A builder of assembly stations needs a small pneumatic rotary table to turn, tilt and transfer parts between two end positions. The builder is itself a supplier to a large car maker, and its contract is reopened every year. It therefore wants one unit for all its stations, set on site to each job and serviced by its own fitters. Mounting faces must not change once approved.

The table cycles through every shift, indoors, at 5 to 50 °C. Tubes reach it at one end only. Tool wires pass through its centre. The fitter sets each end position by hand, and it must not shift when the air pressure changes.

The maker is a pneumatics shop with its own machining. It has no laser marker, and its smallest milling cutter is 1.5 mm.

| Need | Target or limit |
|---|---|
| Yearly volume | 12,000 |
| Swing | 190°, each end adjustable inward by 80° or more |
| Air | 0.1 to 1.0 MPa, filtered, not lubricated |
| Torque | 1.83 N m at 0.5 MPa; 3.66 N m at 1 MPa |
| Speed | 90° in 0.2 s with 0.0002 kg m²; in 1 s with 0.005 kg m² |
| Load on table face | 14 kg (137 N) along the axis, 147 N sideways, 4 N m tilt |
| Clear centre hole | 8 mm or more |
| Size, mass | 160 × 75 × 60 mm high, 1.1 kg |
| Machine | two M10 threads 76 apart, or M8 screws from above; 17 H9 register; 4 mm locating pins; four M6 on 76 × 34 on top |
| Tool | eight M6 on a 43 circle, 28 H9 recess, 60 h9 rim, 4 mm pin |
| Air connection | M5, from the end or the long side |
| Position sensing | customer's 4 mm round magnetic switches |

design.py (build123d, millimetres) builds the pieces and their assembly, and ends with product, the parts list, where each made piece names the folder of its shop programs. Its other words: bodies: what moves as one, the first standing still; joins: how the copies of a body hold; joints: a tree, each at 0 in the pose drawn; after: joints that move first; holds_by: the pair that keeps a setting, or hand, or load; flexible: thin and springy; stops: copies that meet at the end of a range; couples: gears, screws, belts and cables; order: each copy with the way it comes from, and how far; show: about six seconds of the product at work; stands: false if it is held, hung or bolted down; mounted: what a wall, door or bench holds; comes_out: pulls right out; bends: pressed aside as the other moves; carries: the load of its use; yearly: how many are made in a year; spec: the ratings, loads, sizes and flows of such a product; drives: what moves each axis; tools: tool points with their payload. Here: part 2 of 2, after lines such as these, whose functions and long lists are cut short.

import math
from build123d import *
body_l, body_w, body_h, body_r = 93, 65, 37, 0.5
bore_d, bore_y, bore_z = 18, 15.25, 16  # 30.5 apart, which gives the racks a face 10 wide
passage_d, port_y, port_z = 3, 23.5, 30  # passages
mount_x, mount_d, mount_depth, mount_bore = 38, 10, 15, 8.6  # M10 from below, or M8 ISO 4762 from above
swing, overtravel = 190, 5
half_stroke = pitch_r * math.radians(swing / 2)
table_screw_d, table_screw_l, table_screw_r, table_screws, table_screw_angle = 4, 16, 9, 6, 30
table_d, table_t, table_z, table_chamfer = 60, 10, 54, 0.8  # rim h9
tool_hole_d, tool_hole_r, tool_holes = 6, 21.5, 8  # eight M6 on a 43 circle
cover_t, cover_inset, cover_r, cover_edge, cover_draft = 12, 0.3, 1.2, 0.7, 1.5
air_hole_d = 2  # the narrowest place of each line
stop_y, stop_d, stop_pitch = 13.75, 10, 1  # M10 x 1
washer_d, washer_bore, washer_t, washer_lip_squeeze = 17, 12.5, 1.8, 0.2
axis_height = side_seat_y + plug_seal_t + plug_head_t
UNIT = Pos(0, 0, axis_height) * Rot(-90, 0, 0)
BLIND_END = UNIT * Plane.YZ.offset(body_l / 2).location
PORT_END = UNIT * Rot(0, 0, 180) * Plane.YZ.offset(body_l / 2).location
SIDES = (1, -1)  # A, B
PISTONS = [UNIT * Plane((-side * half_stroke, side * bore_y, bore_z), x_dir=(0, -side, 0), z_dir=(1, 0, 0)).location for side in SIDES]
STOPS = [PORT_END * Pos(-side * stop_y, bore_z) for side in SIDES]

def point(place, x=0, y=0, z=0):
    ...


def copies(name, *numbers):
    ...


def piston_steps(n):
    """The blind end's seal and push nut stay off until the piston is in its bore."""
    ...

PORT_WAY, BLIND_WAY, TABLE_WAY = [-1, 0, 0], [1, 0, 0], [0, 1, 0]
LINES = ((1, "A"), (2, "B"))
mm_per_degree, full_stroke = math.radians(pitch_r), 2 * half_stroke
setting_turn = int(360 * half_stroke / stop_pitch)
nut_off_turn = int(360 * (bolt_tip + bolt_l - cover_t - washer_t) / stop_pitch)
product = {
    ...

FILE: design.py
    "joints": [
        {"name": "swing", "type": "hinge", "on": "housing", "moves": "table", "at": point(UNIT, z=table_z), "axis": TABLE_WAY, "range": [-swing, 0]},
        {"name": "stroke A", "type": "slide", "on": "housing", "moves": "piston A", "at": point(PISTONS[0]), "axis": BLIND_WAY, "range": [0, full_stroke]},
        {"name": "stroke B", "type": "slide", "on": "housing", "moves": "piston B", "at": point(PISTONS[1]), "axis": BLIND_WAY, "range": [-full_stroke, 0]},
        # With its nut run back, each stop bolt screws in to mid-stroke and takes up to 95 degrees off its own end of the swing
        *[joint for n, line in LINES for joint in (
            {"name": f"set {line}", "type": "screw", "on": "housing", "moves": f"stop bolt {line}", "at": point(STOPS[n - 1], z=cover_t), "axis": BLIND_WAY,
             "pitch": stop_pitch, "range": [0, setting_turn], "after": {"stroke A": half_stroke, f"lock {line}": -setting_turn}, "holds_by": [f"Lock nut-{n}", f"Seal washer-{n}"]},
            {"name": f"lock {line}", "type": "screw", "on": f"stop bolt {line}", "moves": f"lock nut {line}", "at": point(STOPS[n - 1], z=cover_t + washer_t), "axis": BLIND_WAY,
             "pitch": stop_pitch, "range": [-nut_off_turn, 0], "comes_out": True})],
    ],
    "couples": [
        {"follows": "swing", "drive": "stroke A", "ratio": -1 / mm_per_degree, "between": ["Pinion-1", "Rack piston-1"]},
        {"follows": "stroke B", "drive": "swing", "ratio": mm_per_degree, "between": ["Rack piston-2", "Pinion-1"]},
    ],
    "stops": [
        {"joint": "swing", "at": 0, "between": ["Rack piston-1", "Stop bolt-1"]},
        {"joint": "swing", "at": -swing, "between": ["Rack piston-2", "Stop bolt-2"]},
    ],
    "bends": [[f"Cushion pad-{n}", f"Rack piston-{n}"] for n in (1, 2)],
    # No wiring: air at 0.1 to 1 MPa comes from a 5/2 valve outside. Line A turns the table clockwise, line B back.
    # Each piston gives 127 N at 0.5 MPa. On the pitch radius of 8, at 90% efficiency, the two give the table
    # 1.83 N m, or 3.66 N m at 1 MPa, and turn it 90 degrees in 0.2 s.
    "drives": [{"joint": "stroke A", "by": ["Body-1", "Rack piston-1"], "rated": 229, "peak": 458, "speed": 63, "brake": False}],
    # The payload is the bearing's rated thrust of 137 N, along the axis, with 4 N m of tilt at most. What is swung is limited
    # besides by the 0.025 J that a stop takes: 0.0002 kg m2 at 90 degrees in 0.2 s, and 0.005 kg m2 at 90 degrees in 1 s.
    # The throttles outside are set to suit; more inertia needs shock absorbers.
    "tools": [{"on": "Table-1", "at": point(UNIT, z=table_z), "payload_kg": 14}],
    "order": [
        {"group": "piston A", "steps": piston_steps(1)},
        {"group": "piston B", "steps": piston_steps(2)},
        # The upper bearing, by its inner ring, and the pin are pressed home on the bench, with the pinion's collar on a ring anvil
        {"group": "pinion", "steps": [
            {"put": ["Pinion-1"]},
            {"put": ["Upper bearing outer ring-1", "Upper bearing inner ring-1"], "from": TABLE_WAY, "travel": 15},
            {"put": ["Table pin-1"], "from": TABLE_WAY, "travel": 15}]},
        {"group": "blind end", "steps": [
            {"put": ["Blind cover-1"]},
            {"put": ["Channel seal-1"], "from": PORT_WAY, "travel": 10},
            {"put": ["Channel plate-1"], "from": PORT_WAY, "travel": 10},
            {"put": ["Plate screw-1"], "from": PORT_WAY, "travel": 12},
            {"put": ["Blind gasket-1"], "from": PORT_WAY, "travel": 5}]},
        {"group": "port end", "steps": [{"put": ["Port cover-1"]}, {"put": ["Port gasket-1"], "from": BLIND_WAY, "travel": 5}]},
        *[{"group": f"stop {n}", "steps": [{"put": [f"Stop bolt-{n}"]}, {"put": [f"Cushion pad-{n}"], "from": BLIND_WAY, "travel": 14}]} for n in (1, 2)],
        {"put": ["Body-1"]},
        {"put": ["Lower bearing outer ring-1", "Lower bearing inner ring-1"], "from": TABLE_WAY, "travel": 40},
        # Bores, seals, wear rings and all teeth get lithium soap grease. Each piston goes in bare end first, on a setting plug
        # whose key turns its rack toward the pinion and whose shoulder on the body's end gives its depth. Every seal enters
        # its own end of the bore heel first, and none crosses the pinion's cavity. The plug backs the piston under the push nut.
        *[step for n, line in LINES for step in (
            {"put": [f"@piston {line}"], "from": PORT_WAY, "travel": body_l},
            {"put": [f"Piston seal-{2 * n}"], "from": BLIND_WAY, "travel": 40},
            {"put": [f"Push nut-{n}"], "from": BLIND_WAY, "travel": 40})],
        # The pin, 60 degrees from a tooth space, is the timing mark: it stands 65 degrees from the long axis here.
        # The teeth mesh first; then the outer ring slides into its H7 seat, and the foot into the lower bearing.
        {"put": ["@pinion"], "from": TABLE_WAY, "travel": 40},
        {"put": ["Retainer-1"], "from": TABLE_WAY, "travel": 10},
        {"put": copies("Retainer screw", 1, 2, 3, 4), "from": TABLE_WAY, "travel": 18},  # crosswise, to 4 N m
        {"put": ["@blind end"], "from": BLIND_WAY, "travel": 15},
        {"put": copies("Cover screw", 1, 2, 3, 4), "from": BLIND_WAY, "travel": 25},
        {"put": ["@port end"], "from": PORT_WAY, "travel": 15},
        {"put": copies("Cover screw", 5, 6, 7, 8), "from": PORT_WAY, "travel": 25},
        {"put": ["Table-1"], "from": TABLE_WAY, "travel": 15},
        {"put": copies("Table screw", *range(1, table_screws + 1)), "from": TABLE_WAY, "travel": 30},  # A2-70, crosswise, to 2 N m
        *[step for n in (1, 2) for step in (
            {"put": [f"@stop {n}"], "from": PORT_WAY, "travel": 18},
            {"put": [f"Seal washer-{n}", f"Seal washer lip-{n}"], "from": PORT_WAY, "travel": 30},  # greased, and wound on along the thread
            {"put": [f"Lock nut-{n}"], "from": PORT_WAY, "travel": 28},
            {"put": [f"Plug seal-{n}"], "from": [0, 0, -SIDES[n - 1]], "travel": 5},
            {"put": [f"Port plug-{n}"], "from": [0, 0, -SIDES[n - 1]], "travel": 8})],
        {"put": ["Label-1"], "from": [0, 0, 1], "travel": 5},
    ],
    "show": [
        {"move": {"stroke A": full_stroke}, "seconds": 1.5},
        {"move": {"stroke A": 0}, "seconds": 1.5},
        {"move": {"stroke A": full_stroke}, "seconds": 1.5},
        {"move": {"stroke A": 0}, "seconds": 1.5},
    ],
    "carries": [{"on": ["Table-1"], "newtons": 137, "way": [0, -1, 0]}],
    "stands": False,
    "mounted": ["Body-1"],
    "spec": {
        "size": [142, table_z, 2 * axis_height],
        "grams": 940,
        "mates": [["Body-1", "M10"], ["Body-1", f"holes {2 * mount_x}"], ["Table-1", f"PCD {2 * tool_hole_r:g}"], ["Table-1", "M6"], ["Port cover-1", "M5"]],
        "work": [{"drive": "stroke A", "by": "fluid", "out": "swing", "travel": swing, "newtons": 1830, "rated": 254}],  # both pistons at 0.5 MPa
        "loads": [{"on": "Table-1", "newtons": 147, "way": BLIND_WAY, "at": point(UNIT, z=table_z)},
                  {"on": "Table-1", "newtons": 137, "way": TABLE_WAY, "at": point(UNIT, x=29, z=table_z)},  # with 4 N m of tilt
                  {"joint": "swing", "newton_metres": 3.66},
                  {"in": "Body-1", "bar": 10}],
        "flows": [{"of": "air", "bar": 10, "in": point(PORT_END, -side * port_y, port_z, cover_t - 1),
                   "out": point(BLIND_END, -side * bore_y, bore_z, -0.3), "bore": air_hole_d} for side in SIDES],
    },
}
